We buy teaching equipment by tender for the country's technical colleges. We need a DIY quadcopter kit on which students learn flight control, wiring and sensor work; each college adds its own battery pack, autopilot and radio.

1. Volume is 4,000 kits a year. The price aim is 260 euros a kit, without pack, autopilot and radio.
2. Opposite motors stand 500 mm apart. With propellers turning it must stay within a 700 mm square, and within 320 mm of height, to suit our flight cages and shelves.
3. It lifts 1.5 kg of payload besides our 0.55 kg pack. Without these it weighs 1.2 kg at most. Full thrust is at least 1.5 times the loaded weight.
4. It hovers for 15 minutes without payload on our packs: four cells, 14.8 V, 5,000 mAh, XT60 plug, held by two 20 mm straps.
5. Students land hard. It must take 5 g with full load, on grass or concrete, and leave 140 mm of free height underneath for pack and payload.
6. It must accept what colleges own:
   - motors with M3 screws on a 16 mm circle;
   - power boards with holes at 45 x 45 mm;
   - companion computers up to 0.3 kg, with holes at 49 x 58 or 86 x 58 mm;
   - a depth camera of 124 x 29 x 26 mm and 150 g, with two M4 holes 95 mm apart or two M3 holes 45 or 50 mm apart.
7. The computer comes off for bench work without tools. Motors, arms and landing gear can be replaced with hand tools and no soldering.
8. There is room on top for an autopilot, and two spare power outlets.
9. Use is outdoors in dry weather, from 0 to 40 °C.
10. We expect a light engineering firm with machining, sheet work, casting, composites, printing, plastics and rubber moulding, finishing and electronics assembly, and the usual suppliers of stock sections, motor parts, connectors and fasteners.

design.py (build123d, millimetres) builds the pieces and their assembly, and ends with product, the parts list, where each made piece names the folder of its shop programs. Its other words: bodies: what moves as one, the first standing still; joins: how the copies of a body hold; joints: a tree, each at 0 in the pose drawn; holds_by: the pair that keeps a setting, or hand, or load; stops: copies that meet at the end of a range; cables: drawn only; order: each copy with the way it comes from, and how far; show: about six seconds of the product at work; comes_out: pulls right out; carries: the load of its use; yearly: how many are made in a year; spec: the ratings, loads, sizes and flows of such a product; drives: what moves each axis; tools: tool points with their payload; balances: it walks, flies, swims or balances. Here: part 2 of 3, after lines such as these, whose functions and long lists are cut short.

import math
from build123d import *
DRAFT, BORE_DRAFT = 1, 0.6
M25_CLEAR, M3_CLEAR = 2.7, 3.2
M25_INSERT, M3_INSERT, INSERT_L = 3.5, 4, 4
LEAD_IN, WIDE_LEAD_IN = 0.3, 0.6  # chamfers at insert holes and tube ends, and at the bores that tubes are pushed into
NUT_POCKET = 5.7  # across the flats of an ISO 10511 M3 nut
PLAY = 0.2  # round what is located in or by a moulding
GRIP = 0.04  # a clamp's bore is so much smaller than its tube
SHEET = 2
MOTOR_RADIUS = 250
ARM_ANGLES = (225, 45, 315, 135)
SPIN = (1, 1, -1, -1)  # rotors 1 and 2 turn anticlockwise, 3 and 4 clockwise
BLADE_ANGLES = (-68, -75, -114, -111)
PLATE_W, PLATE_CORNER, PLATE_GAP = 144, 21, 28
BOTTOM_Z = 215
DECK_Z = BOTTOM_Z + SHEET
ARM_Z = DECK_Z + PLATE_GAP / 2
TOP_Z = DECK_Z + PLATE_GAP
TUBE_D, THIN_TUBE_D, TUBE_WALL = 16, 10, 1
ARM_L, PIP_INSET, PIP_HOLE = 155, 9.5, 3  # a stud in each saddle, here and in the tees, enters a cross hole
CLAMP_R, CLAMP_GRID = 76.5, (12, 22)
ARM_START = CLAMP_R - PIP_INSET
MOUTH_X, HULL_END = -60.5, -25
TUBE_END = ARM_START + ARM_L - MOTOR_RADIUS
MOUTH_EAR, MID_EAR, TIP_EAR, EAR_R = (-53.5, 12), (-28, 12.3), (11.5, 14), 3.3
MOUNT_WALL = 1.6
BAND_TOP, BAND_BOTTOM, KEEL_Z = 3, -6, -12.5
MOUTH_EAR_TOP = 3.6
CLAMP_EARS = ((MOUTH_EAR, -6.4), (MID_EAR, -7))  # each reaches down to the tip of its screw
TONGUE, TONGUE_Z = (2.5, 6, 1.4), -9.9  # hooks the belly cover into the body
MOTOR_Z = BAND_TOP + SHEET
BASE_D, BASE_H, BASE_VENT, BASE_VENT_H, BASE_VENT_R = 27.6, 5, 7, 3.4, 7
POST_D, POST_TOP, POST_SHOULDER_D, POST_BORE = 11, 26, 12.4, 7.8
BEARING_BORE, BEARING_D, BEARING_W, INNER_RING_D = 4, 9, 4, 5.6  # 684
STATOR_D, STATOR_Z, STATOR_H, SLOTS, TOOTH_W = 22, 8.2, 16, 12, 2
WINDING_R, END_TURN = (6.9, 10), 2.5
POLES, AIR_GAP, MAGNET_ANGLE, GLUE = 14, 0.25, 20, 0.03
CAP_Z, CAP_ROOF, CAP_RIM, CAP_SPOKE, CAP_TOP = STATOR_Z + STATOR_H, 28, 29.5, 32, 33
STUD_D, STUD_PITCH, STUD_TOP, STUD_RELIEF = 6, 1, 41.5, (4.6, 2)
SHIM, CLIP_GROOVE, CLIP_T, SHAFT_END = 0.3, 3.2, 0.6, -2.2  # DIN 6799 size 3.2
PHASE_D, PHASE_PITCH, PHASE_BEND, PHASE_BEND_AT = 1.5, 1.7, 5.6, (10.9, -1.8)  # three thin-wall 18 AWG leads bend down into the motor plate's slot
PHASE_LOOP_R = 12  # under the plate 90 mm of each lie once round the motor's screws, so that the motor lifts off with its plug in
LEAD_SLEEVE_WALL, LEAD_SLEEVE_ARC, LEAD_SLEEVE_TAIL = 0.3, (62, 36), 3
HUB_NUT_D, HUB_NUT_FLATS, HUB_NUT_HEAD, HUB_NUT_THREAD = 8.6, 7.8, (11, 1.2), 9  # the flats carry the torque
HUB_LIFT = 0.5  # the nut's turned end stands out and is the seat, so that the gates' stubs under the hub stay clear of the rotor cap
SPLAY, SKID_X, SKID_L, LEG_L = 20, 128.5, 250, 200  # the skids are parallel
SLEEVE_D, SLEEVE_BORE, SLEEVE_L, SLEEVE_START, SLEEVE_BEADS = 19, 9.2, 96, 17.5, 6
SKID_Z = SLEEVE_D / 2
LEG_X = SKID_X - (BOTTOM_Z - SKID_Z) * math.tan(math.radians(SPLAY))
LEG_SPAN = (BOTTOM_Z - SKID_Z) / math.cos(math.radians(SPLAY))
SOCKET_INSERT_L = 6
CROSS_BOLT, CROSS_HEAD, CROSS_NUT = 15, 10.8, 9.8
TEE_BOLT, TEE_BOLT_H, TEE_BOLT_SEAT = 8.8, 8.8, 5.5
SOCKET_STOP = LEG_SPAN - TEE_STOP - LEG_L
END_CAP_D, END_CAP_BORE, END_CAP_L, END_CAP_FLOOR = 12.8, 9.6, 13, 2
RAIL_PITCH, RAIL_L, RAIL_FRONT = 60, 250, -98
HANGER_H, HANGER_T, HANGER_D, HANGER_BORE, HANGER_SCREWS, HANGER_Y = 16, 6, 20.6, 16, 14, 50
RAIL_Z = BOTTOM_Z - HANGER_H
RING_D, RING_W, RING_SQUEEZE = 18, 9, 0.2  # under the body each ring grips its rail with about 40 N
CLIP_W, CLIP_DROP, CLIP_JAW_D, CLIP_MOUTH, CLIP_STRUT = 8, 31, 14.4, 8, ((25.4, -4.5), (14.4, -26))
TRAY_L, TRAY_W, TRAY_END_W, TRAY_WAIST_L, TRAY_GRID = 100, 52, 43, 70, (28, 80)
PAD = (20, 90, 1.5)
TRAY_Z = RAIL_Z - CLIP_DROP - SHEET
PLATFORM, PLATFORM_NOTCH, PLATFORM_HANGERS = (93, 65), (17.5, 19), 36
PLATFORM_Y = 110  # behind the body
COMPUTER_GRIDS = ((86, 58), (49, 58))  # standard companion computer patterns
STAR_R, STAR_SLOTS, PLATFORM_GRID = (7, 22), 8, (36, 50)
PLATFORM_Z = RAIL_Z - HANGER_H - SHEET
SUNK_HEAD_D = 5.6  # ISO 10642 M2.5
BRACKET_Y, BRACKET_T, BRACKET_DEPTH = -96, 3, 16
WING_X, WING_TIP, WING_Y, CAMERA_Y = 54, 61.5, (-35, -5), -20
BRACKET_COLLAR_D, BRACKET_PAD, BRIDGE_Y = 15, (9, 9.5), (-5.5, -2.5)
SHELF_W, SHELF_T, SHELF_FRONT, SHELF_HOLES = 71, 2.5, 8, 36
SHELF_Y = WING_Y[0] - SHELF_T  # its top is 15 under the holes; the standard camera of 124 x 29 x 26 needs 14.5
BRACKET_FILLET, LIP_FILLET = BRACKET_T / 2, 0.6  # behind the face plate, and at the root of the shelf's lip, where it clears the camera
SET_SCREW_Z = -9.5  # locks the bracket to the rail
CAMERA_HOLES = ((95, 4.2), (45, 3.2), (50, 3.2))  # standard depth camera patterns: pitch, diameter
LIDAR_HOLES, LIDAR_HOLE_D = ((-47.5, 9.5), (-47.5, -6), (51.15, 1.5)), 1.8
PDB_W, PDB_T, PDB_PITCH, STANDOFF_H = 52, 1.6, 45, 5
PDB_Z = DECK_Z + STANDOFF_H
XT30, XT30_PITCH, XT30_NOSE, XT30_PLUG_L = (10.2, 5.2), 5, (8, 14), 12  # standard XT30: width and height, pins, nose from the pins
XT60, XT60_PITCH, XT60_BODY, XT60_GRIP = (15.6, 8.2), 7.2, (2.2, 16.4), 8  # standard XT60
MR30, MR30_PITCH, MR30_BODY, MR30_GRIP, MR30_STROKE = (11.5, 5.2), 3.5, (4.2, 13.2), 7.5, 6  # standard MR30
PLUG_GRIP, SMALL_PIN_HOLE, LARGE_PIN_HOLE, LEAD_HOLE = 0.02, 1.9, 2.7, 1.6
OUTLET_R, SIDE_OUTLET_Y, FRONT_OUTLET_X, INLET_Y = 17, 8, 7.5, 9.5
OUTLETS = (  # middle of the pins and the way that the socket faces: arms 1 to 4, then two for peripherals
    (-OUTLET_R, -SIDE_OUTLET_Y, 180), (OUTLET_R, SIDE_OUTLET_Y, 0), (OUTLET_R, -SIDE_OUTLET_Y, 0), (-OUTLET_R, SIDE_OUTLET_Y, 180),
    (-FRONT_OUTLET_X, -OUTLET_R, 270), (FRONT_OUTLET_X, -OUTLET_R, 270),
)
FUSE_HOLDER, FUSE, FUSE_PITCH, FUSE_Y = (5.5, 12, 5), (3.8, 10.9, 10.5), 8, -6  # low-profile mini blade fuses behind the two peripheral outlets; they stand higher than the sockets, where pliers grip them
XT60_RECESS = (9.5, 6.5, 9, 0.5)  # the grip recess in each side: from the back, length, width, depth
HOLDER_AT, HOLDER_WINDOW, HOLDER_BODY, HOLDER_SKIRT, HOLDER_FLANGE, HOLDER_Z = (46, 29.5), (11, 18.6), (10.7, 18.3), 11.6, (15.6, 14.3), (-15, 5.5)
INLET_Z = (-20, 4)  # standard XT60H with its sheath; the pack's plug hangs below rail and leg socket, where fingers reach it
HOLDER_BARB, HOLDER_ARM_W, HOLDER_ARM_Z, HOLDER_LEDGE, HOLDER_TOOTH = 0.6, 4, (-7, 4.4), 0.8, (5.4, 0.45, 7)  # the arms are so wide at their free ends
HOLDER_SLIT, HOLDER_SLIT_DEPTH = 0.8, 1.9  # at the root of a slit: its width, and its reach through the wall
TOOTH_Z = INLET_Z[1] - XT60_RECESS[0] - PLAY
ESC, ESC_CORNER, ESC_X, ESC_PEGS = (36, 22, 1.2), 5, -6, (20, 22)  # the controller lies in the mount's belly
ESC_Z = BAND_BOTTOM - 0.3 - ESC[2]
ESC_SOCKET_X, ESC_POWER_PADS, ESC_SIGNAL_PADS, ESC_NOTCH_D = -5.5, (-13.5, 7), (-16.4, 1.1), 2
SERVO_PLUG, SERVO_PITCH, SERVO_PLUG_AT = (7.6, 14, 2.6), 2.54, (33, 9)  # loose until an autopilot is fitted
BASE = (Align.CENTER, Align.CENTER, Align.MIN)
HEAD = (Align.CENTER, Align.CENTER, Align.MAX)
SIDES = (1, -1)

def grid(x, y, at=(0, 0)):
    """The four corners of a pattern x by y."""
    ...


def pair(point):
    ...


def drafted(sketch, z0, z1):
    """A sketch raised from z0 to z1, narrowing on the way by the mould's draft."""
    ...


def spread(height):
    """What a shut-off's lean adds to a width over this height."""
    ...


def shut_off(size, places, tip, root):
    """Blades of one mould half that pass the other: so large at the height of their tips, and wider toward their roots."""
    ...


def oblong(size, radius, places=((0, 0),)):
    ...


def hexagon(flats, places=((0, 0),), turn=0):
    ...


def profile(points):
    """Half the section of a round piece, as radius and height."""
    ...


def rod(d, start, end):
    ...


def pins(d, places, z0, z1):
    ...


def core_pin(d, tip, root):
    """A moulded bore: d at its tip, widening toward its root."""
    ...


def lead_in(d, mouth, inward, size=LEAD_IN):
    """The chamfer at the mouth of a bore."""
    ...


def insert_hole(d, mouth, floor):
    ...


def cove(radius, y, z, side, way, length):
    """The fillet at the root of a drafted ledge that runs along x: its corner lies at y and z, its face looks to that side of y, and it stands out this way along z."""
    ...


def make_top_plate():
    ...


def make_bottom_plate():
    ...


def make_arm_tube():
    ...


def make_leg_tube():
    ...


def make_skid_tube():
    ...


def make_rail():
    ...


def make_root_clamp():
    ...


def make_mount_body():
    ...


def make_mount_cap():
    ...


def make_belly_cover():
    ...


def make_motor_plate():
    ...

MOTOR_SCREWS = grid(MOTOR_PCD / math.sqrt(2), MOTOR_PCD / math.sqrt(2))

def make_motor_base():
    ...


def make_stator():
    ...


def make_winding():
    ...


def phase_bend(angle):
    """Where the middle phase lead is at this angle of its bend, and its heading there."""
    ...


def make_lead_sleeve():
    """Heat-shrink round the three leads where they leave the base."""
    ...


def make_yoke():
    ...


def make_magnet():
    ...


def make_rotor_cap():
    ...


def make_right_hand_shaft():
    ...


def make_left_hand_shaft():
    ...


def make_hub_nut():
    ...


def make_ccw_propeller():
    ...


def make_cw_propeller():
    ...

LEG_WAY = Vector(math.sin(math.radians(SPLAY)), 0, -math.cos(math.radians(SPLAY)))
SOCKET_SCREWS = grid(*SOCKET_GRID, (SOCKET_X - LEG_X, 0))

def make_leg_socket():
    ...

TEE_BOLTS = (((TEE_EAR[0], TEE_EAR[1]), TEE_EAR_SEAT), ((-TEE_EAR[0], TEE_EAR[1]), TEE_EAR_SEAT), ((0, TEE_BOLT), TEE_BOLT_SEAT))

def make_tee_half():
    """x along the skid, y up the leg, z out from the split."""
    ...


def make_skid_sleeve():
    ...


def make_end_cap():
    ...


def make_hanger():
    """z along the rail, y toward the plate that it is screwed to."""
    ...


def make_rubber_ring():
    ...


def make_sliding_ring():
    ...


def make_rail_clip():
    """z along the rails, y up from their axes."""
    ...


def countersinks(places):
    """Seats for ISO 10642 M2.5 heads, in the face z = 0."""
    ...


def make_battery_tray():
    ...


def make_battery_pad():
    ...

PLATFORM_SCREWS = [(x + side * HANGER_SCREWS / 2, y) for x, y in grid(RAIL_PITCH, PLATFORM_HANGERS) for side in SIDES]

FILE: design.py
def make_platform():
    with BuildPart() as platform:
        with BuildSketch() as plan:
            Rectangle(*PLATFORM)
            with GridLocations(PLATFORM[0], 0, 2, 1):
                Rectangle(2 * PLATFORM_NOTCH[0], PLATFORM_NOTCH[1], mode=Mode.SUBTRACT)
            fillet(plan.vertices(), 4)
            with PolarLocations(sum(STAR_R) / 2, STAR_SLOTS):
                SlotOverall(STAR_R[1] - STAR_R[0], M3_CLEAR, mode=Mode.SUBTRACT)
            with Locations((0, 0), *grid(RAIL_PITCH, PLATFORM_HANGERS)):
                Circle(M3_CLEAR / 2, mode=Mode.SUBTRACT)
            with Locations(*PLATFORM_SCREWS, *[place for pattern in (*COMPUTER_GRIDS, PLATFORM_GRID) for place in grid(*pattern)]):
                Circle(M25_CLEAR / 2, mode=Mode.SUBTRACT)
        extrude(amount=SHEET)
        add(countersinks(PLATFORM_SCREWS), mode=Mode.SUBTRACT)
    return platform.part


def make_camera_bracket():
    rail, collar, (low, high) = RAIL_PITCH / 2, BRACKET_COLLAR_D / 2, WING_Y
    rails, inner, foot = [(rail, 0), (-rail, 0)], rail - collar - 0.2, SHELF_Y - 0.1
    with BuildSketch() as face:
        with BuildLine():
            Polyline((0, foot), (SHELF_W / 2 + 0.1, foot), (SHELF_W / 2 + 0.1, low), (WING_X - 2, low))
            RadiusArc((WING_X - 2, low), (WING_TIP - 2.4, low + 4.5), -8)
            ThreePointArc((WING_TIP - 2.4, low + 4.5), (WING_TIP, CAMERA_Y), (WING_TIP - 2.4, high - 4.5))
            RadiusArc((WING_TIP - 2.4, high - 4.5), (WING_X - 2, high), -8)
            Line((WING_X - 2, high), (rail + collar + 8, high))
            RadiusArc((rail + collar + 8, high), (rail + collar + 0.1, 1.5), 8.5)
            Polyline((rail + collar + 0.1, 1.5), (inner, 1.5), (inner - 2.5, BRIDGE_Y[1]), (0, BRIDGE_Y[1]), (0, foot))
        make_face()
        mirror(about=Plane.YZ)
    with BuildSketch() as carrier:
        with Locations(*rails):
            Circle(collar)
        with Locations((0, sum(BRIDGE_Y) / 2)):
            Rectangle(RAIL_PITCH - 8, BRIDGE_Y[1] - BRIDGE_Y[0] - 0.2)
    with BuildPart() as bracket:
        extrude(face.sketch, BRACKET_T, dir=(0, 0, -1))
        add(pins(BRACKET_COLLAR_D + 0.6, rails, -BRACKET_T, 0))
        # Two collars on the rails, each with a pad for its set screw, and the bridge between them
        add(drafted(carrier.sketch, -BRACKET_T, -BRACKET_DEPTH))
        add(drafted(oblong((BRACKET_PAD[0], 6), 1, [(x, BRACKET_PAD[1] - 3) for x, _ in rails]), -BRACKET_T, 1 - BRACKET_DEPTH))
        # The sensor shelf stands out ahead and behind
        shelf = oblong((SHELF_W, SHELF_T), 0.5, [(0, SHELF_Y + SHELF_T / 2)])
        plan = Solid.extrude((Plane.XZ.offset(-low - 5) * oblong((SHELF_W + 0.4, SHELF_FRONT + BRACKET_DEPTH), 9, [(0, (SHELF_FRONT - BRACKET_DEPTH) / 2)])).faces()[0], (0, -10, 0))
        add([drafted(shelf, -BRACKET_T, end)[0] & plan for end in (SHELF_FRONT + 1, -BRACKET_DEPTH - 1)])
        # Shelf and bridge are rounded into the face plate
        add(cove(BRACKET_FILLET, low, -BRACKET_T, 1, -1, SHELF_W - 1))
        add(cove(LIP_FILLET, low - BRACKET_T * math.tan(math.radians(DRAFT)), 0, 1, 1, SHELF_W - 1))
        add(cove(BRACKET_FILLET, BRIDGE_Y[0] + 0.1, -BRACKET_T, -1, -1, RAIL_PITCH - 4))
        add([core_pin(THIN_TUBE_D + PLAY, (x, 0, 0), (x, 0, -BRACKET_DEPTH)) for x, _ in rails], mode=Mode.SUBTRACT)
        add([lead_in(THIN_TUBE_D + 2 * PLAY, (x, 0, -BRACKET_DEPTH), (0, 0, 1), WIDE_LEAD_IN) for x, _ in rails], mode=Mode.SUBTRACT)
        add([insert_hole(M3_INSERT, (x, BRACKET_PAD[1], SET_SCREW_Z), (x, 0, SET_SCREW_Z)) for x, _ in rails], mode=Mode.SUBTRACT)
        add([rod(2.2, (side * SHELF_HOLES / 2, foot, SET_SCREW_Z), (side * SHELF_HOLES / 2, low, SET_SCREW_Z)) for side in SIDES], mode=Mode.SUBTRACT)
        # A nut trap in the bridge, and the camera patterns
        extrude(Plane((0, BRIDGE_Y[1] - 1.6, SET_SCREW_Z), x_dir=(1, 0, 0), z_dir=(0, 1, 0)) * hexagon(NUT_POCKET), 2, mode=Mode.SUBTRACT)
        add(rod(M3_CLEAR, (0, BRIDGE_Y[0] - 1, SET_SCREW_Z), (0, 0, SET_SCREW_Z)), mode=Mode.SUBTRACT)
        (wide, wide_d), (near_pitch, d), (far_pitch, _) = CAMERA_HOLES
        with BuildSketch():
            with Locations((0, CAMERA_Y)):
                with GridLocations(wide, 0, 2, 1):
                    Circle(wide_d / 2)
                with GridLocations((near_pitch + far_pitch) / 2, 0, 2, 1):
                    SlotCenterToCenter((far_pitch - near_pitch) / 2, d)
                with Locations(*LIDAR_HOLES):
                    Circle(LIDAR_HOLE_D / 2)
        extrude(amount=-BRACKET_T, mode=Mode.SUBTRACT)
    return bracket.part


# ---------------------------------------------------------------- boards and plugs
XT30_PINS, XT60_PINS, MR30_PINS = pair((0, XT30_PITCH / 2)), pair((0, XT60_PITCH / 2)), [(0, k * MR30_PITCH) for k in (-1, 0, 1)]


def make_distribution_board():
    with BuildPart() as board:
        with BuildSketch():
            RectangleRounded(PDB_W, PDB_W, 3)
            with GridLocations(PDB_PITCH, PDB_PITCH, 2, 2):
                Circle(M3_CLEAR / 2, mode=Mode.SUBTRACT)
            with Locations(*[Location((x, y), turn) for x, y, turn in OUTLETS]), Locations(*XT30_PINS):
                Circle(SMALL_PIN_HOLE / 2, mode=Mode.SUBTRACT)
            with Locations(Location((0, INLET_Y), 90)), Locations(*XT60_PINS):
                Circle(LARGE_PIN_HOLE / 2, mode=Mode.SUBTRACT)
            with Locations(*grid(2 * FRONT_OUTLET_X, FUSE_PITCH, (0, FUSE_Y))):
                Circle(SMALL_PIN_HOLE / 2, mode=Mode.SUBTRACT)
        extrude(amount=PDB_T)
    return board.part


def make_controller_board():
    with BuildPart() as board:
        with BuildSketch() as plan:
            Rectangle(ESC[0], ESC[1])
            chamfer(plan.vertices(), ESC_CORNER)
            with GridLocations(*ESC_PEGS, 2, 2):
                Circle(ESC_NOTCH_D / 2, mode=Mode.SUBTRACT)
            with Locations((ESC_SOCKET_X, 0)), Locations(*MR30_PINS):
                Circle(SMALL_PIN_HOLE / 2, mode=Mode.SUBTRACT)
            with Locations(*pair(ESC_POWER_PADS)):
                Circle(LEAD_HOLE / 2, mode=Mode.SUBTRACT)
        extrude(amount=ESC[2])
    return board.part


def keyed(size, x0, x1, inset=0.0):
    """The polarised body of an XT plug along x, lying on z = 0: two corners are bevelled."""
    w, h, bevel = size[0] / 2 - inset, size[1] / 2 - inset, size[1] / 4
    points = [(-w, -h), (w - bevel, -h), (w, bevel - h), (w, h - bevel), (w - bevel, h), (-w, h)]
    return Solid.extrude(Face(Wire.make_polygon([(x0, y, size[1] / 2 + z) for y, z in points])), (x1 - x0, 0, 0))


def elbows(places, d, height, reach):
    """The contacts of a right-angle socket, from the board to its body."""
    return [Solid.make_box(reach + d / 2, d, height + d / 2, Plane((x - d / 2, y - d / 2, 0))) for x, y in places]


def make_xt30_socket():
    with BuildPart() as socket:
        add(keyed(XT30, 4, XT30_NOSE[0]))
        add(keyed(XT30, *XT30_NOSE, 0.7 - PLUG_GRIP))
        add(elbows(XT30_PINS, 1.6, XT30[1] / 2, 4.5))
        with Locations((5, 0)):
            Box(2, 12, 2, align=BASE)
        add([rod(2.2, (XT30_NOSE[0] + 1, y, XT30[1] / 2), (XT30_NOSE[1], y, XT30[1] / 2)) for _, y in XT30_PINS], mode=Mode.SUBTRACT)
    return socket.part


def make_xt30_plug():
    with BuildPart() as plug:
        add(keyed(XT30, XT30_NOSE[0], XT30_NOSE[0] + XT30_PLUG_L))
        add(keyed(XT30, *XT30_NOSE, 0.7), mode=Mode.SUBTRACT)
        add([rod(2.2, (XT30_NOSE[0] + 1.5, y, XT30[1] / 2), (XT30_NOSE[1], y, XT30[1] / 2)) for _, y in XT30_PINS])
    return plug.part


def make_xt60_socket():
    with BuildPart() as socket:
        add(keyed(XT60, *XT60_BODY))
        add(keyed(XT60, XT60_BODY[1] - 7.5, XT60_BODY[1], 0.8), mode=Mode.SUBTRACT)
        add(elbows(XT60_PINS, 2.4, XT60[1] / 2, 3))
    return socket.part


def make_xt60_plug():
    with BuildPart() as plug:
        add(keyed(XT60, XT60_BODY[1], XT60_BODY[1] + XT60_GRIP))
        add(keyed(XT60, XT60_BODY[1] - 7.4, XT60_BODY[1], 0.8 - PLUG_GRIP))
    return plug.part


def make_xt60_inlet():
    length = INLET_Z[1] - INLET_Z[0]
    with BuildPart() as inlet:
        add(keyed(XT60, 0, length))
        add(keyed(XT60, length - 7.5, length, 0.8), mode=Mode.SUBTRACT)
        start, long, wide, deep = XT60_RECESS
        with Locations(*[(start + long / 2, 0, z) for z in (0, XT60[1])]):
            Box(long, wide, 2 * deep, mode=Mode.SUBTRACT)
        add([rod(3.5, (length - 8, y, XT60[1] / 2), (length - 1, y, XT60[1] / 2)) for _, y in XT60_PINS])
    return inlet.part


def make_mr30_socket():
    with BuildPart() as socket:
        add(keyed(MR30, *MR30_BODY))
        with Locations((10, 0)):
            Box(1.4, 13.8, 2, align=BASE)
        add(keyed(MR30, MR30_BODY[1] - MR30_STROKE, MR30_BODY[1], 0.6), mode=Mode.SUBTRACT)
        add(elbows(MR30_PINS, 1.6, MR30[1] / 2, 4.5))
    return socket.part


def make_mr30_plug():
    with BuildPart() as plug:
        add(keyed(MR30, MR30_BODY[1], MR30_BODY[1] + MR30_GRIP))
        add(keyed(MR30, MR30_BODY[1] - MR30_STROKE + 0.1, MR30_BODY[1], 0.6 - PLUG_GRIP))
    return plug.part


def make_outlet_fuse():
    """A blade fuse in its holder."""
    with BuildPart() as fuse:
        Box(*FUSE_HOLDER, align=BASE)
        Box(*FUSE, align=BASE)
    return fuse.part


def make_signal_plug():
    with BuildPart() as plug:
        Box(*SERVO_PLUG, align=BASE)
        with Locations((0, -SERVO_PLUG[1] / 2, SERVO_PLUG[2] / 2)), GridLocations(SERVO_PITCH, 0, 3, 1):
            Box(1, 6, 1, mode=Mode.SUBTRACT)
    return plug.part


def holder_bore():
    """The inlet's room, from its ledges down to the mouth."""
    flare = 2 * (INLET_Z[1] - HOLDER_Z[0]) * math.tan(math.radians(BORE_DRAFT))
    return Solid.make_loft([Pos(0, 0, z) * Wire.make_rect(XT60[1] + PLAY + more, XT60[0] + PLAY + more) for z, more in ((INLET_Z[1], 0), (HOLDER_Z[0], flare))])


def holder_slits():
    """What frees the barbs' arms in the end walls and the teeth's arms in the side walls. Steel shuts on steel in them, so they open upward and the arms taper."""
    high, (root, top), (tooth_w, _, tooth_arm) = HOLDER_Z[1], HOLDER_ARM_Z, HOLDER_TOOTH
    barb_slit, tooth_slit = HOLDER_SLIT + spread(top - root), HOLDER_SLIT + spread(tooth_arm)
    end_walls, side_walls = HOLDER_BODY[1] - 0.5, HOLDER_BODY[0] - 1.1
    return [*drafted(oblong((HOLDER_ARM_W + barb_slit, 3), 0.1, pair((0, HOLDER_BODY[1] / 2))), high, top),
            *shut_off((HOLDER_SLIT, HOLDER_SLIT_DEPTH), grid(HOLDER_ARM_W + barb_slit, end_walls), root, high),
            *shut_off((side_walls + HOLDER_SLIT_DEPTH + spread(tooth_arm), tooth_w + 2 * tooth_slit), [(0, 0)], TOOTH_Z, high),
            *shut_off((HOLDER_SLIT_DEPTH, HOLDER_SLIT), grid(side_walls, tooth_w + tooth_slit), TOOTH_Z - tooth_arm, TOOTH_Z)]


def make_xt60_holder():
    """z from the underside of the bottom plate."""
    long, (low, high), catch = HOLDER_BODY[1], HOLDER_Z, SHEET + PLAY
    with BuildPart() as holder:
        add(drafted(oblong((HOLDER_SKIRT, long), 1.2), 0, low))
        add(drafted(oblong(HOLDER_BODY, 1.2), 0, high))
        add(drafted(oblong(HOLDER_FLANGE, 1), 0, -1.5))
        # A barb on a slit arm at each end snaps over the plate; the inlet then locks these arms
        for side in SIDES:
            with BuildSketch(Plane.YZ):
                root, tip = side * (long / 2 - 0.3), side * (HOLDER_WINDOW[1] / 2 + HOLDER_BARB)
                Polygon(*[(root, catch), (tip, catch), (tip, catch + 0.3), (root, HOLDER_ARM_Z[1])][::side], align=None)
            extrude(amount=(HOLDER_ARM_W + HOLDER_SLIT) / 2, both=True)
        # Four ledges over the inlet take the push of plugging in; the plate's window keeps their posts from spreading
        add(holder_bore(), mode=Mode.SUBTRACT)
        add(drafted(oblong((XT60[1] - 2 * HOLDER_LEDGE, XT60[0] + PLAY), 0.1), high, INLET_Z[1]), mode=Mode.SUBTRACT)
        # A tooth on each side enters the inlet's grip recess and takes the pull of unplugging
        for side in SIDES:
            with BuildSketch(Plane.XZ):
                root, tip = side * (XT60[1] / 2 + 0.4), side * (XT60[1] / 2 - HOLDER_TOOTH[1])
                Polygon(*[(root, TOOTH_Z), (tip, TOOTH_Z), (tip, TOOTH_Z - 0.4), (root, TOOTH_Z - 2.8)][::side], align=None)
            extrude(amount=(HOLDER_TOOTH[0] + HOLDER_SLIT) / 2, both=True)
        add(holder_slits(), mode=Mode.SUBTRACT)
    return holder.part


# ---------------------------------------------------------------- standard parts
def cap_screw(d, length):
    """ISO 4762."""
    head, key = {2.5: (4.5, 2), 3: (5.5, 2.5)}[d]
    with BuildPart() as screw:
        revolve(profile([(0, -length), (d / 2 - 0.3, -length), (d / 2, 0.3 - length), (d / 2, 0), (head / 2, 0), (head / 2, d - 0.25), (head / 2 - 0.25, d), (0, d)]))
        extrude(Pos(0, 0, d) * hexagon(key), -0.55 * d, mode=Mode.SUBTRACT)
    return screw.part


def make_sunk_screw():
    """ISO 10642 M2.5 x 6."""
    with BuildPart() as screw:
        revolve(profile([(0, -6), (1, -6), (1.25, -5.75), (1.25, -1.55), (SUNK_HEAD_D / 2, 0), (0, 0)]))
        extrude(hexagon(1.5), -1.1, mode=Mode.SUBTRACT)
    return screw.part


def make_pan_screw():
    """ISO 7045 M3 x 14."""
    with BuildPart() as screw:
        revolve(profile([(0, -14), (1.15, -14), (1.5, -13.65), (1.5, 0), (2.8, 0), (2.8, 1.1), (2.4, 1.9), (1.6, 2.4), (0, 2.4)]))
        with Locations((0, 0, 2.4)), PolarLocations(0, 2, 0, 180):
            Box(3, 0.7, 1.4, align=HEAD, mode=Mode.SUBTRACT)
    return screw.part


def make_set_screw():
    """ISO 4026 M3 x 5."""
    with BuildPart() as screw:
        revolve(profile([(0, -5), (1, -5), (1.5, -4.5), (1.5, 0), (0, 0)]))
        extrude(hexagon(1.5), -2, mode=Mode.SUBTRACT)
    return screw.part


def nut(collar, flange=0.0):
    """M3, with a nylon collar, or with a flange as well."""
    with BuildPart() as piece:
        extrude(hexagon(5.5), 2.4 + flange)
        Cylinder(2.55, 2.4 + flange + collar, align=BASE)
        if flange:
            Cylinder(3.5, flange, align=BASE)
        Cylinder(1.5, 12, mode=Mode.SUBTRACT)
    return piece.part


def bush(bore, outside, z0, z1):
    """Inserts, spacers, shims and bearing rings."""
    with BuildPart() as piece:
        revolve(profile([(bore / 2, z0), (outside / 2, z0), (outside / 2, z1), (bore / 2, z1)]))
    return piece.part


def make_outer_ring():
    inner, shield, outer = INNER_RING_D / 2 + 0.05, POST_BORE / 2 - 0.1, BEARING_D / 2
    with BuildPart() as ring:
        revolve(profile([(inner, 0.3), (shield, 0.3), (shield, 0), (outer, 0), (outer, BEARING_W), (shield, BEARING_W), (shield, BEARING_W - 0.3), (inner, BEARING_W - 0.3)]))
    return ring.part


def make_e_clip():
    with BuildPart() as clip:
        with BuildSketch():
            Circle(3.5)
            Circle(CLIP_GROOVE / 2, mode=Mode.SUBTRACT)
            Polygon((0, -1.35), (1.2, -1.35), (4, -2.2), (4, 2.2), (1.2, 1.35), (0, 1.35), align=None, mode=Mode.SUBTRACT)
        extrude(amount=CLIP_T)
    return clip.part


# ---------------------------------------------------------------- places
FLIP = Rot(180, 0, 0)
ARMS = [Rot(0, 0, angle) * Pos(0, 0, ARM_Z) for angle in ARM_ANGLES]
CLAMPS = [arm * Pos(CLAMP_R, 0, 0) for arm in ARMS]
MOUNTS = [arm * Pos(MOTOR_RADIUS, 0, 0) for arm in ARMS]
MOTORS = [mount * Pos(0, 0, MOTOR_Z) for mount in MOUNTS]
ROTORS = [motor * Rot(0, 0, blade - angle) for motor, blade, angle in zip(MOTORS, BLADE_ANGLES, ARM_ANGLES)]
HUBS = [rotor * Pos(0, 0, CAP_TOP + HUB_LIFT) for rotor in ROTORS]
ESCS = [mount * Pos(ESC_X, 0, ESC_Z) for mount in MOUNTS]
MR30S = [esc * Pos(ESC_SOCKET_X, 0, ESC[2]) for esc in ESCS]
SOCKETS = [Rot(0, 0, turn) * Pos(LEG_X, 0, BOTTOM_Z) for turn in (0, 180)]
LEGS = [socket * Location(Plane((0, 0, 0), x_dir=LEG_WAY, z_dir=(0, 1, 0))) for socket in SOCKETS]  # x down the leg, z along the cross bolt
TEES = [socket * Location(Plane(LEG_WAY * LEG_SPAN, x_dir=(0, 1, 0), z_dir=(-LEG_WAY.Z, 0, LEG_WAY.X))) for socket in SOCKETS]
SKID_ENDS = [Pos(x * SKID_X, 0, SKID_Z) * Rot(90 * y, 0, 0) for x in SIDES for y in SIDES]
BODY_HANGERS = [Pos(x, y, RAIL_Z) * Rot(90, 0, 0) for x, y in grid(RAIL_PITCH, 2 * HANGER_Y)]
REAR_HANGERS = [Pos(x, y, RAIL_Z) * Rot(-90, 0, 0) for x, y in grid(RAIL_PITCH, PLATFORM_HANGERS, (0, PLATFORM_Y))]
HANGER_SEATS = [hanger * Pos(side * HANGER_SCREWS / 2, HANGER_H, 0) * Rot(-90, 0, 0) for hanger in BODY_HANGERS + REAR_HANGERS for side in SIDES]
CLIPS = [Pos(0, side * TRAY_GRID[1] / 2, RAIL_Z) * Rot(90, 0, 0) for side in SIDES]
CLIP_SEATS = [clip * Pos(side * TRAY_GRID[0] / 2, -CLIP_DROP, 0) * Rot(90, 0, 0) for clip in CLIPS for side in SIDES]
BRACKET = Pos(0, BRACKET_Y, RAIL_Z) * Rot(90, 0, 0)
SET_SCREWS = [BRACKET * Pos(side * RAIL_PITCH / 2, 0, SET_SCREW_Z) * Rot(-90, 0, 0) for side in SIDES]
XT30S = [Pos(x, y, PDB_Z + PDB_T) * Rot(0, 0, turn) for x, y, turn in OUTLETS]
XT60_PLACE = Pos(0, INLET_Y, PDB_Z + PDB_T) * Rot(0, 0, 90)
INLET = Pos(HOLDER_AT[0] - XT60[1] / 2, HOLDER_AT[1], BOTTOM_Z + INLET_Z[1]) * Rot(0, 90, 0)
CORNERS = [(round(math.sqrt(2) * math.cos(math.radians(a))), round(math.sqrt(2) * math.sin(math.radians(a)))) for a in ARM_ANGLES]
SERVO_PLUGS = [Pos(i * SERVO_PLUG_AT[0], j * SERVO_PLUG_AT[1], DECK_Z) * Rot(0, 0, 90 - 90 * j) for i, j in CORNERS]


def way(place, x, y, z):
    """A direction of a placed piece, in the product's frame."""
    return [round(v, 4) + 0.0 for v in (place * Pos(x, y, z)).position - place.position]


def spot(place, x=0, y=0, z=0):
    return [round(v, 3) + 0.0 for v in (place * Pos(x, y, z)).position]


def copies(piece, *numbers):
    return [f"{piece}-{n}" for n in numbers]


def share(piece, each, k, before=0):
    """The copies that belong to unit k, where each unit has so many."""
    return copies(piece, *range(before + each * k + 1, before + each * (k + 1) + 1))


# ---------------------------------------------------------------- wiring
def lead(d, colour, points):
    return {"d": d, "finish": f"{colour} rubber", "through": [["frame", at, heading] for at, heading in points]}


def along(place, points):
    return [(spot(place, *at), way(place, *Vector(heading).normalized())) for at, heading in points]


def in_body(k, points, side):
    """A lead's way between the plates, mirrored to corner k: x, y, z, heading, climb, and its offset from the middle of its pair."""
    (i, j), out = CORNERS[k], []
    for x, y, z, heading, climb, offset in points:
        u, v = i * math.cos(math.radians(heading)), j * math.sin(math.radians(heading))
        out.append(([round(i * x + side * offset * v, 2), round(j * y - side * offset * u, 2), z], [round(u, 3), round(v, 3), climb]))
    return out


def phase_way(n):
    """From the winding through the motor plate, round its screws, to pin n of the plug."""
    sense, height, *ends = (  # its way round and height there; two places before the loop and two after, each with heading and climb
        (-1, -1.6, (14, -2.2, -1.2, 196, -30), (1.6, -13.7, -1.2, 184, -9), (7.7, 11.1, -1.8, 348, -10), (15.1, 0.3, -5.5, 248, 6)),
        (1, 2, (14.5, 1.5, -1.2, 137, -31), (4.3, 10.9, 1.8, 159, 8), (4.4, -11.9, 2.1, 8, 6), (14.9, -4.4, -2, 101, -26)),
        (1, 0.2, (14.6, 4.9, -2.3, 135, -24), (3.3, 11, 0.2, 162, 6), (6.5, -9.8, 1.6, 13, 19), (16.3, -2.4, -1.6, 95, -31)),
    )[n + 1]
    loop = [(*Vector(PHASE_LOOP_R, 0, height).rotate(Axis.Z, sense * angle), sense * (angle + 90), 0) for angle in (120, 180, 240)]
    slack = [((x, y, z), Vector(1, 0, 0).rotate(Axis.Y, -climb).rotate(Axis.Z, heading)) for x, y, z, heading, climb in ends[:2] + loop + ends[2:]]
    (bend, outward), (slot, downward) = phase_bend(LEAD_SLEEVE_ARC[0]), phase_bend(0)
    coil, beside = bend + outward * (STATOR_Z - END_TURN - bend.Z) / outward.Z, Vector(0, n * PHASE_PITCH, MOTOR_Z)
    plug = (ESC_X + ESC_SOCKET_X + MR30_BODY[1] + MR30_GRIP, n * MR30_PITCH, ESC_Z + ESC[2] + MR30[1] / 2)
    return [(coil + beside, outward), (bend + beside, outward), (slot + beside, downward), *slack, (plug, (-1, 0, 0))]

def wiring():
    leads, mouth, inward = [], ARM_START / math.sqrt(2), (-1, 0, 0)
    esc_top, socket_z, plug_x = ESC_Z + ESC[2], PDB_Z + PDB_T + XT30[1] / 2, OUTLET_R + XT30_NOSE[0] + XT30_PLUG_L
    power = [(mouth + 1.8, mouth + 5.2, ARM_Z - 1, 228, 0, 1.25), (45.6, 43.5, ARM_Z - 1, 272, 0, 1.25), (48.8, 36.8, ARM_Z - 1, 316, 0, 1.25), (53.6, 31, ARM_Z - 1.3, 302, -0.08, 1.25),
             (56, 20, ARM_Z - 3, 268, -0.12, 1.6), (43.5, SIDE_OUTLET_Y, socket_z, 180, 0, 2.4), (plug_x, SIDE_OUTLET_Y, socket_z, 180, 0, XT30_PITCH / 2)]
    # The throttle leads lie in a loop over the board, long enough to reach an autopilot on the top plate
    signal = [(mouth, mouth, ARM_Z - 4.6, 225, 0, 0.6), (37, 37.5, ARM_Z - 3, 222, 0.3, 0.6), (22, 27.5, ARM_Z + 6, 205, 0.3, 0.6), (4, 14, ARM_Z + 9, 270, 0, 0.6), (13, 5, ARM_Z + 9, 0, 0, 0.6),
              (24, 13, ARM_Z + 6, 62, -0.3, 0.6), (30, 24, ARM_Z, 50, -0.7, 0.6), (35.4, 25.8, ARM_Z - 7, 302, -1.05, 0.9), (SERVO_PLUG_AT[0], SERVO_PLUG_AT[1] + SERVO_PLUG[1] / 2, DECK_Z + SERVO_PLUG[2] / 2, 270, 0, SERVO_PITCH)]
    for k, mount in enumerate(MOUNTS):
        # The clockwise motors have red and blue exchanged in their plugs, which reverses the field; all four controllers are alike
        for n, colour in zip((-1, 0, 1), ("red", "black", "blue")[::SPIN[k]]):
            leads.append(lead(PHASE_D, colour, along(mount, phase_way(n))))
        for side, colour in ((-1, "red"), (1, "black")):
            leads.append(lead(2.3, colour, along(mount, [
                ((ESC_X + ESC_POWER_PADS[0], side * ESC_POWER_PADS[1], esc_top), (-1, -0.55 * side, 0.8)), ((HULL_END - 2, side * 3.4, -2.6), (-1, -0.3 * side, 0.25)),
                ((TUBE_END - 16, side * 1.25, -1), inward)]) + in_body(k, power, side)))
        for side, colour in ((-1, "white"), (1, "black")):
            leads.append(lead(1.1, colour, along(mount, [
                ((ESC_X + ESC_SIGNAL_PADS[0], side * ESC_SIGNAL_PADS[1], esc_top), (-1, 0, 0.6)), ((HULL_END - 2, side * 0.7, -4.6), inward),
                ((TUBE_END - 16, side * 0.6, -4.6), inward)]) + in_body(k, signal, side)))
    (x, y), top, half = HOLDER_AT, BOTTOM_Z + INLET_Z[1], XT60_PITCH / 2
    end_y, end_z = INLET_Y + XT60_BODY[1] + XT60_GRIP, PDB_Z + PDB_T + XT60[1] / 2
    leads.append(lead(4, "black", along(Pos(), [((x, y + half, top), (0, 0, 1)), ((39.5, 40, 236), (-0.6, 0.6, 0.55)), ((12, 54, 232.5), (-0.9, -0.2, -0.3)), ((-half, end_y, end_z), (0, -1, 0))])))
    leads.append(lead(4, "red", along(Pos(), [((x, y - half, top), (0, 0, 1)), ((40, 37, 240), (-0.5, 0.75, 0.45)), ((15.5, 52, 237.5), (-0.85, -0.15, -0.5)), ((half, end_y, end_z), (0, -1, 0))])))
    return leads


# ---------------------------------------------------------------- joins and order of assembly
UP, DOWN, FRONT, REAR = [0, 0, 1], [0, 0, -1], [0, -1, 0], [0, 1, 0]
HANDS = ("Right-hand", "Right-hand", "Left-hand", "Left-hand")
SHAFTS = [f"{hand} shaft-{k % 2 + 1}" for k, hand in enumerate(HANDS)]
HUB_NUTS = [f"{hand} hub nut-{k % 2 + 1}" for k, hand in enumerate(HANDS)]
PROPELLERS = copies("CCW propeller", 1, 2) + copies("CW propeller", 1, 2)
RINGS = share("Rubber ring", 4, 0) + share("Sliding ring", 4, 0)
REAR_SEATS, CLIP_INSERTS, MOUNT_INSERTS = 8, 16, 20  # how many copies come before these


def joins():
    out = [["Holder-1", "Bottom plate-1", "snap"], ["XT60 inlet-1", "Holder-1", "snap"], ["XT60 socket-1", "Distribution board-1", "solder"],
           ["XT60 plug-1", "XT60 socket-1", "press"], ["Battery pad-1", "Battery tray-1", "glue"]]
    out += [[piece, "Distribution board-1", "solder"] for piece in share("XT30 socket", 6, 0) + copies("Outlet fuse", 1, 2)]
    out += [[insert, "Camera bracket-1", "press"] for insert in copies("Short insert", 1, 2)]
    for k in range(4):
        n = k + 1
        out += [[insert, f"Mount body-{n}", "press"] for insert in share("Insert M2.5", 4, k, MOUNT_INSERTS) + share("Long insert", 2, k)]
        out += [[ring, f"Motor base-{n}", "press"] for ring in share("Bearing outer ring", 2, k)]
        out += [[ring, SHAFTS[k], "press"] for ring in share("Bearing inner ring", 2, k)]
        out += [[magnet, f"Yoke-{n}", "glue"] for magnet in share("Magnet", POLES, k)]
        out += [[f"Stator-{n}", f"Motor base-{n}", "glue"], [f"Yoke-{n}", f"Rotor cap-{n}", "glue"], [SHAFTS[k], f"Rotor cap-{n}", "press"], [f"E-clip-{n}", SHAFTS[k], "snap"],
                [PROPELLERS[k], HUB_NUTS[k], "overmould"], [f"MR30 socket-{n}", f"Controller board-{n}", "solder"], [f"MR30 plug-{n}", f"MR30 socket-{n}", "press"],
                [f"XT30 plug-{n}", f"XT30 socket-{n}", "press"], [f"Signal plug-{n}", "Bottom plate-1", "rests"],
                [f"Rubber ring-{n}", f"Rail-{k // 2 + 1}", "press"], [f"Skid sleeve-{n}", f"Skid tube-{k // 2 + 1}", "press"], [f"End cap-{n}", f"Skid tube-{k // 2 + 1}", "press"]]
    for k, ring in enumerate(RINGS):
        out += [[ring, f"Hanger-{k + 1}", "snap"]] + [[insert, f"Hanger-{k + 1}", "press"] for insert in share("Insert M2.5", 2, k)]
    for k in range(2):
        out += [[insert, f"Rail clip-{k + 1}", "press"] for insert in share("Insert M2.5", 2, k, CLIP_INSERTS)]
        out += [[insert, f"Leg socket-{k + 1}", "press"] for insert in share("Insert M3", 4, k)]
    return out


def put(names, source=None, travel=20):
    names = [names] if isinstance(names, str) else names
    return {"put": names, "from": source, "travel": travel} if source else {"put": names}


def group(name, *steps):
    return {"group": name, "steps": list(steps)}


def arm_steps(k):
    n, mount = k + 1, MOUNTS[k]
    rings = list(zip(share("Bearing outer ring", 2, k), share("Bearing inner ring", 2, k)))
    short = share("Screw M2.5x6", 4, k, 8)
    return [
        group(f"bell {n}", put(f"Rotor cap-{n}"), put(SHAFTS[k], DOWN), put(f"Yoke-{n}", DOWN, 30), put(share("Magnet", POLES, k), DOWN, 25)),
        # The bell goes in while the lower seat is empty: a sleeve comes up through it, guides the shaft and backs the upper inner ring.
        # The lower bearing follows under a punch that bears on both its rings, with the base held by its rim and the stud on a stop, so that no force passes the balls
        group(f"motor {n}", put(f"Motor base-{n}"), put(list(rings[1]), UP, 10), put([f"Stator-{n}", f"Winding-{n}"], UP, 25),
              put(f"@bell {n}", UP, 35), put(list(rings[0]), DOWN, 10), put(f"Shim-{n}", DOWN, 5), put(f"E-clip-{n}", way(ROTORS[k], -1, 0, 0), 20), put(f"Lead sleeve-{n}", way(mount, 1, 0, -1), 15),
              put(f"Motor plate-{n}", DOWN, 10), put(share("Screw M3x6", 4, k), DOWN, 10)),
        group(f"controller {n}", put(f"Controller board-{n}"), put(f"MR30 socket-{n}", UP, 10)),
        group(f"belly {n}", put(f"Belly cover-{n}"), put(f"@controller {n}", UP, 10)),
        # The controller's leads are threaded through the tube, and the tube is laid in the open saddle. The motor's plug goes in from above, while the motor is held beside the mount on its slack leads
        group(f"arm {n}", put(f"Mount body-{n}"), put(share("Insert M2.5", 4, k, MOUNT_INSERTS), DOWN), put(share("Long insert", 2, k), UP, 12),
              {"put": [f"@belly {n}"], "path": [way(mount, TONGUE[0] + 0.5, 0, 0), [0, 0, -25]]}, put(short[2:], DOWN),
              put(f"Arm tube-{n}", UP), put(f"Mount cap-{n}", UP), put(share("Screw M2.5x10", 2, k), UP),
              {"put": [f"MR30 plug-{n}"], "path": [way(mount, MR30_STROKE, 0, 0), [0, 0, 20]]}, put(f"@motor {n}", UP), put(share("Screw M2.5x12", 2, k) + short[:2], UP, 45)),
        group(f"propeller {n}", put(HUB_NUTS[k]), put(PROPELLERS[k], UP)),
    ]


def leg_steps(k):
    n, leg, tee = k + 1, LEGS[k], TEES[k]
    halves, sleeves, caps = (share(piece, 2, k) for piece in ("Tee half", "Skid sleeve", "End cap"))
    return group(
        f"leg {n}", put(f"Leg socket-{n}"), put(share("Insert M3", 4, k), UP, 10), put(f"Leg tube-{n}", way(leg, 1, 0, 0), 25),
        put(f"Locknut-{n}", way(leg, 0, 0, 1), 12), put(f"Screw M3x25-{n}", way(leg, 0, 0, -1), 32),
        put(halves[1], way(tee, 0, 0, -1)), put(f"Skid tube-{n}", way(tee, 0, 0, 1)), put(halves[0], way(tee, 0, 0, 1)),
        put(share("Locknut", 3, k, 2), way(tee, 0, 0, -1), 12), put(share("Screw M3x12", 2, k) + [f"Screw M3x16-{n}"], way(tee, 0, 0, 1), 25),
        put(sleeves[0], FRONT, 115), put(sleeves[1], REAR, 115), put(caps[0], FRONT), put(caps[1], REAR))


def order():
    """Screws that end in an insert or in a motor base go in with thread-locker. Each bell is balanced to G6.3 with epoxy putty under its cap, each propeller by sanding its heavier blade.
    The holder comes threaded on the inlet's leads, and the propellers are screwed on hand-tight."""
    steps = [step for k in range(4) for step in arm_steps(k)] + [leg_steps(k) for k in range(2)]
    steps += [group(f"hanger {k + 1}", put(f"Hanger-{k + 1}"), put(share("Insert M2.5", 2, k), UP if k < 4 else DOWN, 10), put(ring, REAR, 12)) for k, ring in enumerate(RINGS)]
    steps += [group(f"clip {k + 1}", put(f"Rail clip-{k + 1}"), put(share("Insert M2.5", 2, k, CLIP_INSERTS), DOWN, 10)) for k in range(2)]
    return steps + [
        group("tray", put("Battery tray-1"), put("@clip 1", UP), put("@clip 2", UP), put(share("Sunk screw", 4, 2), DOWN), put("Battery pad-1", DOWN)),
        group("platform", put("Platform-1"), *[put(f"@hanger {n}", UP) for n in (5, 6, 7, 8)], put(share("Sunk screw", 8, 0), DOWN)),
        group("power", put("Distribution board-1"), put(share("XT30 socket", 6, 0) + ["XT60 socket-1"] + copies("Outlet fuse", 1, 2), UP)),
        group("bracket", put("Camera bracket-1"), put(copies("Short insert", 1, 2), UP, 10)),
        put("Bottom plate-1"), put(share("Pan screw", 4, 0), DOWN), put(share("Standoff", 4, 0), UP), put("@power", UP), put(share("Locknut", 4, 2), UP),
        *[put(f"@hanger {n}", DOWN) for n in (1, 2, 3, 4)], put(share("Screw M2.5x6", 8, 0), UP), put("@tray", DOWN), put(copies("Rail", 1, 2), REAR, 180),
        put("Holder-1", DOWN, 55), put("XT60 inlet-1", DOWN, 55), put("XT60 plug-1", REAR, 50),
        *[put(f"@leg {k + 1}", way(LEGS[k], 1, 0, 0), 60) for k in range(2)], put(share("Screw M3x8", 8, 0), UP),
        put(copies("Root clamp", 2, 4, 6, 8), UP), *[put(f"@arm {n}", UP) for n in (1, 2, 3, 4)], put(copies("Root clamp", 1, 3, 5, 7), UP),
        *[put(f"XT30 plug-{k + 1}", way(XT30S[k], 1, 0, 0), 50) for k in range(4)],
        *[{"put": [f"Signal plug-{k + 1}"], "path": [[0, j * SERVO_PLUG[1], 0], [0, 0, 30]]} for k, (_, j) in enumerate(CORNERS)],
        put("Top plate-1", UP), put(share("Screw M3x38", 16, 0), UP, 45), put(share("Flange nut", 16, 0), DOWN, 10),
        put("@platform", REAR, 75), put("@bracket", FRONT, 25), put(copies("Set screw", 1, 2), UP, 10), *[put(f"@propeller {n}", UP) for n in (1, 2, 3, 4)],
    ]


if __name__ == "__main__":
    root_clamp, tee_half, hanger, rubber_ring, hub_nut_part = make_root_clamp(), make_tee_half(), make_hanger(), make_rubber_ring(), make_hub_nut()
    arm_tube, mount_body, mount_cap, belly_cover, motor_plate = make_arm_tube(), make_mount_body(), make_mount_cap(), make_belly_cover(), make_motor_plate()
    motor_base, stator, winding, yoke, magnet, rotor_cap = make_motor_base(), make_stator(), make_winding(), make_yoke(), make_magnet(), make_rotor_cap()
    right_shaft, left_shaft, ccw_propeller, cw_propeller = make_right_hand_shaft(), make_left_hand_shaft(), make_ccw_propeller(), make_cw_propeller()
    outer_ring, inner_ring, shim, e_clip = make_outer_ring(), bush(BEARING_BORE, INNER_RING_D, 0, BEARING_W), bush(BEARING_BORE + 0.1, 6, 0, SHIM), make_e_clip()
    sliding_ring, lead_sleeve = make_sliding_ring(), make_lead_sleeve()
    leg_socket, leg_tube, skid_tube, skid_sleeve, end_cap = make_leg_socket(), make_leg_tube(), make_skid_tube(), make_skid_sleeve(), make_end_cap()
    rail, rail_clip, controller_board, signal_plug = make_rail(), make_rail_clip(), make_controller_board(), make_signal_plug()
    xt30_socket, xt30_plug, mr30_socket, mr30_plug = make_xt30_socket(), make_xt30_plug(), make_mr30_socket(), make_mr30_plug()
    insert_m25, long_insert = bush(2.5, M25_INSERT, -INSERT_L, 0), bush(2.5, M25_INSERT, BAND_BOTTOM - BAND_TOP, 0)
    insert_m3, short_insert = bush(3, M3_INSERT, -SOCKET_INSERT_L, 0), bush(3, M3_INSERT, -INSERT_L, 0)
    m25 = {length: cap_screw(2.5, length) for length in (6, 10, 12)}
    m3 = {length: cap_screw(3, length) for length in (6, 8, 12, 16, 25, 38)}
    sunk_screw, pan_screw, set_screw, standoff = make_sunk_screw(), make_pan_screw(), make_set_screw(), bush(M3_CLEAR, 6, 0, STANDOFF_H)
    locknut, flange_nut, outlet_fuse = nut(1.6), nut(1.2, 0.8), make_outlet_fuse()
    bearings = [Pos(0, 0, z) for z in (0, POST_TOP - BEARING_W)]
    cover_ear = BAND_BOTTOM - MOUNT_WALL

    assembly = Compound(children=[
        Pos(0, 0, BOTTOM_Z) * make_bottom_plate(),  # Bottom plate-1
        Pos(0, 0, TOP_Z) * make_top_plate(),  # Top plate-1
        *[clamp * half * root_clamp for clamp in CLAMPS for half in (Pos(), FLIP)],  # Root clamp
        *[arm * Pos(ARM_START, 0, 0) * arm_tube for arm in ARMS],  # Arm tube
        *[mount * mount_body for mount in MOUNTS],  # Mount body
        *[mount * mount_cap for mount in MOUNTS],  # Mount cap
        *[mount * belly_cover for mount in MOUNTS],  # Belly cover
        *[mount * Pos(0, 0, BAND_TOP) * motor_plate for mount in MOUNTS],  # Motor plate
        *[motor * motor_base for motor in MOTORS],  # Motor base
        *[motor * stator for motor in MOTORS],  # Stator
        *[motor * winding for motor in MOTORS],  # Winding
        *[motor * lead_sleeve for motor in MOTORS],  # Lead sleeve
        *[motor * seat * outer_ring for motor in MOTORS for seat in bearings],  # Bearing outer ring
        *[rotor * seat * inner_ring for rotor in ROTORS for seat in bearings],  # Bearing inner ring
        *[rotor * right_shaft for rotor in ROTORS[:2]],  # Right-hand shaft
        *[rotor * left_shaft for rotor in ROTORS[2:]],  # Left-hand shaft
        *[rotor * rotor_cap for rotor in ROTORS],  # Rotor cap
        *[rotor * yoke for rotor in ROTORS],  # Yoke
        *[rotor * Rot(0, 0, 360 * k / POLES - MAGNET_ANGLE / 2) * magnet for rotor in ROTORS for k in range(POLES)],  # Magnet
        *[rotor * Pos(0, 0, -SHIM) * shim for rotor in ROTORS],  # Shim
        *[rotor * Pos(0, 0, -SHIM - CLIP_T - 0.05) * e_clip for rotor in ROTORS],  # E-clip
        *[hub * ccw_propeller for hub in HUBS[:2]],  # CCW propeller
        *[hub * cw_propeller for hub in HUBS[2:]],  # CW propeller
        *[hub * hub_nut_part for hub in HUBS[:2]],  # Right-hand hub nut
        *[hub * hub_nut_part for hub in HUBS[2:]],  # Left-hand hub nut
        *[socket * leg_socket for socket in SOCKETS],  # Leg socket
        *[leg * Pos(SOCKET_STOP, 0, 0) * leg_tube for leg in LEGS],  # Leg tube
        *[tee * Rot(0, turn, 0) * tee_half for tee in TEES for turn in (0, 180)],  # Tee half
        *[tee * Pos(-SKID_L / 2, 0, 0) * skid_tube for tee in TEES],  # Skid tube
        *[end * Pos(0, 0, SLEEVE_START) * skid_sleeve for end in SKID_ENDS],  # Skid sleeve
        *[end * Pos(0, 0, SKID_L / 2 + END_CAP_FLOOR - END_CAP_L) * end_cap for end in SKID_ENDS],  # End cap
        *[Pos(side * RAIL_PITCH / 2, RAIL_FRONT, RAIL_Z) * Rot(0, 0, 90) * rail for side in SIDES],  # Rail
        *[place * hanger for place in BODY_HANGERS + REAR_HANGERS],  # Hanger
        *[place * rubber_ring for place in BODY_HANGERS],  # Rubber ring
        *[place * sliding_ring for place in REAR_HANGERS],  # Sliding ring
        *[place * rail_clip for place in CLIPS],  # Rail clip
        Pos(0, 0, TRAY_Z) * make_battery_tray(),  # Battery tray-1
        Pos(0, 0, TRAY_Z - PAD[2]) * make_battery_pad(),  # Battery pad-1
        Pos(0, PLATFORM_Y, PLATFORM_Z) * make_platform(),  # Platform-1
        BRACKET * make_camera_bracket(),  # Camera bracket-1
        Pos(0, 0, PDB_Z) * make_distribution_board(),  # Distribution board-1
        *[place * xt30_socket for place in XT30S],  # XT30 socket
        *[place * xt30_plug for place in XT30S[:4]],  # XT30 plug
        XT60_PLACE * make_xt60_socket(),  # XT60 socket-1
        XT60_PLACE * make_xt60_plug(),  # XT60 plug-1
        *[Pos(side * FRONT_OUTLET_X, FUSE_Y, PDB_Z + PDB_T) * outlet_fuse for side in SIDES],  # Outlet fuse
        Pos(*HOLDER_AT, BOTTOM_Z) * make_xt60_holder(),  # Holder-1
        INLET * make_xt60_inlet(),  # XT60 inlet-1
        *[place * controller_board for place in ESCS],  # Controller board
        *[place * mr30_socket for place in MR30S],  # MR30 socket
        *[place * mr30_plug for place in MR30S],  # MR30 plug
        *[place * signal_plug for place in SERVO_PLUGS],  # Signal plug
        *[clamp * Pos(x, y, PLATE_GAP / 2 + SHEET) * m3[38] for clamp in CLAMPS for x, y in grid(*CLAMP_GRID)],  # Screw M3x38
        *[clamp * FLIP * Pos(x, y, PLATE_GAP / 2 + SHEET) * flange_nut for clamp in CLAMPS for x, y in grid(*CLAMP_GRID)],  # Flange nut
        *[seat * insert_m25 for seat in HANGER_SEATS + CLIP_SEATS],  # Insert M2.5
        *[mount * Pos(x, y, bottom) * FLIP * insert_m25 for mount in MOUNTS for ear, bottom in CLAMP_EARS for x, y in pair(ear)],  # Insert M2.5
        *[mount * Pos(x, y, BAND_TOP) * long_insert for mount in MOUNTS for x, y in pair(TIP_EAR)],  # Long insert
        *[socket * Pos(x, y, 0) * insert_m3 for socket in SOCKETS for x, y in SOCKET_SCREWS],  # Insert M3
        *[place * Pos(0, 0, BRACKET_PAD[1]) * short_insert for place in SET_SCREWS],  # Short insert
        *[place * Pos(0, 0, THIN_TUBE_D / 2 - GRIP + 5) * set_screw for place in SET_SCREWS],  # Set screw
        *[seat * Pos(0, 0, SHEET) * m25[6] for seat in HANGER_SEATS[:REAR_SEATS]],  # Screw M2.5x6
        *[mount * side * Pos(x, y, z) * m25[6] for mount in MOUNTS for side, z in ((Pos(), MOTOR_Z), (FLIP, -cover_ear)) for x, y in pair(TIP_EAR)],  # Screw M2.5x6
        *[mount * Pos(x, y, MOUTH_EAR_TOP) * m25[10] for mount in MOUNTS for x, y in pair(MOUTH_EAR)],  # Screw M2.5x10
        *[mount * Pos(x, y, MOTOR_Z) * m25[12] for mount in MOUNTS for x, y in pair(MID_EAR)],  # Screw M2.5x12
        *[seat * Pos(0, 0, SHEET) * sunk_screw for seat in HANGER_SEATS[REAR_SEATS:] + CLIP_SEATS],  # Sunk screw
        *[motor * Pos(x, y, -SHEET) * FLIP * m3[6] for motor in MOTORS for x, y in MOTOR_SCREWS],  # Screw M3x6
        *[socket * Pos(x, y, SHEET) * m3[8] for socket in SOCKETS for x, y in SOCKET_SCREWS],  # Screw M3x8
        *[leg * Pos(CROSS_BOLT, 0, -CROSS_HEAD) * FLIP * m3[25] for leg in LEGS],  # Screw M3x25
        *[tee * Pos(x, y, seat) * m3[12] for tee in TEES for (x, y), seat in TEE_BOLTS[:2]],  # Screw M3x12
        *[tee * Pos(0, TEE_BOLT, TEE_BOLT_SEAT) * m3[16] for tee in TEES],  # Screw M3x16
        *[socket * Location(Plane(LEG_WAY * CROSS_BOLT + Vector(0, CROSS_NUT, 0), z_dir=(0, 1, 0))) * locknut for socket in SOCKETS],  # Locknut
        *[tee * Pos(x, y, -seat) * FLIP * Rot(0, 0, 30 if x else 0) * locknut for tee in TEES for (x, y), seat in TEE_BOLTS],  # Locknut
        *[Pos(x, y, BOTTOM_Z) * FLIP * pan_screw for x, y in grid(PDB_PITCH, PDB_PITCH)],  # Pan screw
        *[Pos(x, y, DECK_Z) * standoff for x, y in grid(PDB_PITCH, PDB_PITCH)],  # Standoff
        *[Pos(x, y, PDB_Z + PDB_T) * locknut for x, y in grid(PDB_PITCH, PDB_PITCH)],  # Locknut
    ])


def made(folder, material, finish, **more):
    return {"folder": folder, "material": material, "finish": finish, **more}


def bought(name, material, finish, grams, **more):
    return {"bought": name, "material": material, "finish": finish, "grams": grams, **more}


def thread(male, d, pitch, z0, z1, x=0, y=0):
    return {"male": male, "d": d, "pitch": pitch, "from": [x, y, z0], "to": [x, y, z1]}


LAMINATE, NYLON, CARBON, BLUE, BLACK, YELLOW = "phenolic laminate", "PA6-GF30", "#2b2b2d plastic", "#12b4ea plastic", "#1c1c1e plastic", "#f2b21a plastic"
# The left-hand shafts and hub nuts have left-hand threads, so that drag tightens every propeller; both hands are listed alike
STUD = [thread(True, STUD_D, STUD_PITCH, CAP_TOP - 0.5 + STUD_RELIEF[1], STUD_TOP)]
NUT_THREAD = [thread(False, STUD_D, STUD_PITCH, -HUB_LIFT, HUB_NUT_THREAD)]
STATOR = "wound stator for a 2216 brushless outrunner motor, 12 slots, 920 rpm/V, 14.8 V 17 A"
TRAY_TRAVEL = HANGER_Y - RING_W / 2 - TRAY_GRID[1] / 2 - CLIP_W / 2
PLATFORM_TRAVEL = [HANGER_Y + RING_W + PLATFORM_HANGERS / 2 - PLATFORM_Y, RAIL_FRONT + RAIL_L - PLATFORM_Y + PLATFORM_HANGERS / 2 + RING_W / 2]
TORQUE_CONSTANT, PEAK_AMPS, THRUST, PAYLOAD, PACK = 0.0104, 17, 12.5, 1.5, 0.55  # N m/A, A, N of one rotor at full throttle, kg, kg
LANDING = 75  # N on one leg: 5 g with pack and full payload

product = {
    "name": "500 mm development quadcopter",
    "yearly": 4000,
    "pieces": {
        "Bottom plate": made("bottom_plate", "aluminium 7075-T6", "#2b2b2d anodised aluminium"),
        "Top plate": made("top_plate", LAMINATE, CARBON),
        "Motor plate": made("motor_plate", LAMINATE, CARBON),
        "Battery tray": made("battery_tray", LAMINATE, BLACK),
        "Platform": made("platform", LAMINATE, BLACK),
        "Root clamp": made("root_clamp", NYLON, BLUE),
        "Mount body": made("mount_body", NYLON, BLUE),
        "Mount cap": made("mount_cap", NYLON, BLUE),
        "Belly cover": made("belly_cover", NYLON, BLUE),
        "Leg socket": made("leg_socket", NYLON, BLACK),
        "Tee half": made("tee_half", NYLON, "#303236 plastic"),
        "Hanger": made("hanger", NYLON, BLACK),
        "Rail clip": made("rail_clip", NYLON, BLACK),
        "Camera bracket": made("camera_bracket", NYLON, BLACK),
        "Holder": made("xt60_holder", "PA6", BLACK),
        "CCW propeller": made("ccw_propeller", NYLON, "#3a3a3c plastic"),
        "CW propeller": made("cw_propeller", NYLON, "#3a3a3c plastic"),
        "Rubber ring": made("rubber_ring", "rubber EPDM", "black rubber"),
        "Sliding ring": made("sliding_ring", "rubber EPDM", "black rubber"),
        "End cap": made("end_cap", "rubber EPDM", "black rubber"),
        "Battery pad": made("battery_pad", "rubber EPDM", "black rubber"),
        "Skid sleeve": made("skid_sleeve", "foam", "black rubber", inside="#d8202c rubber"),
        "Motor base": made("motor_base", "aluminium 6061-T6", "#151517 anodised aluminium", threads=[thread(False, 3, 0.5, 0, BASE_H, x, y) for x, y in MOTOR_SCREWS]),
        "Rotor cap": made("rotor_cap", "aluminium 6061-T6", "#151517 anodised aluminium"),
        "Yoke": made("yoke", "mild steel S235", "black paint"),
        "Right-hand shaft": made("right_hand_shaft", "stainless steel 420", "stainless steel", threads=STUD),
        "Left-hand shaft": made("left_hand_shaft", "stainless steel 420", "stainless steel", threads=STUD),
        "Distribution board": made("distribution_board", "FR4", "black plastic"),
        "Controller board": made("controller_board", "FR4", "black plastic"),
        "Arm tube": bought(f"carbon tube 16 x 14 x {ARM_L}", "carbon fibre", CARBON, 11.3),
        "Leg tube": bought(f"carbon tube 16 x 14 x {LEG_L}", "carbon fibre", CARBON, 14.6),
        "Skid tube": bought(f"carbon tube 10 x 8 x {SKID_L}", "carbon fibre", CARBON, 11),
        "Rail": bought(f"carbon tube 10 x 8 x {RAIL_L}", "carbon fibre", BLACK, 11),
        "Stator": bought(STATOR, "electrical steel M270-35A", "#3c6b4a paint", 18),
        "Winding": bought(STATOR, "copper", "copper", 11),
        "Lead sleeve": bought("heat-shrink tube 4.8 x 5.5", "polyolefin", "black rubber", 0.03),
        "Magnet": bought("neodymium arc magnet N42SH 16 x 4.2 x 1.6", "neodymium", "nickel", 0.8),
        "Bearing outer ring": {"bought": "BEARING 684"},
        "Bearing inner ring": {"bought": "BEARING 684"},
        "Shim": bought("shim washer 4 x 6 x 0.3", "brass C260", "brass", 0.04),
        "E-clip": {"bought": "DIN6799 3.2"},
        "Right-hand hub nut": bought("blind insert nut M6, right-hand", "aluminium 6061-T6", "aluminium", 1.1, threads=NUT_THREAD),
        "Left-hand hub nut": bought("blind insert nut M6, left-hand", "aluminium 6061-T6", "#3a3a3c paint", 1.1, threads=NUT_THREAD),
        "XT30 socket": bought("connector XT30PW-F, 30 A", "PA6", YELLOW, 1.2),
        "XT30 plug": bought("connector XT30U-M, 30 A", "PA6", YELLOW, 1),
        "XT60 socket": bought("connector XT60PW-M, 60 A", "PA6", YELLOW, 3.6),
        "XT60 plug": bought("connector XT60-F, 60 A", "PA6", YELLOW, 3.6),
        "XT60 inlet": bought("connector XT60H-M with sheath, 60 A, supply inlet for a 14.8 V pack", "PA6", YELLOW, 4.2),
        "MR30 socket": bought("connector MR30PW-M, three poles, 30 A", "PA6", YELLOW, 1.5),
        "MR30 plug": bought("connector MR30-FB, three poles, 30 A", "PA6", YELLOW, 1.5),
        "Signal plug": bought("servo connector, three poles at 2.54", "PA6", BLACK, 0.4),
        "Outlet fuse": bought("low-profile mini blade fuse, 3 A, in a holder for boards", "PA6", "#7a4fa0 plastic", 1.2),
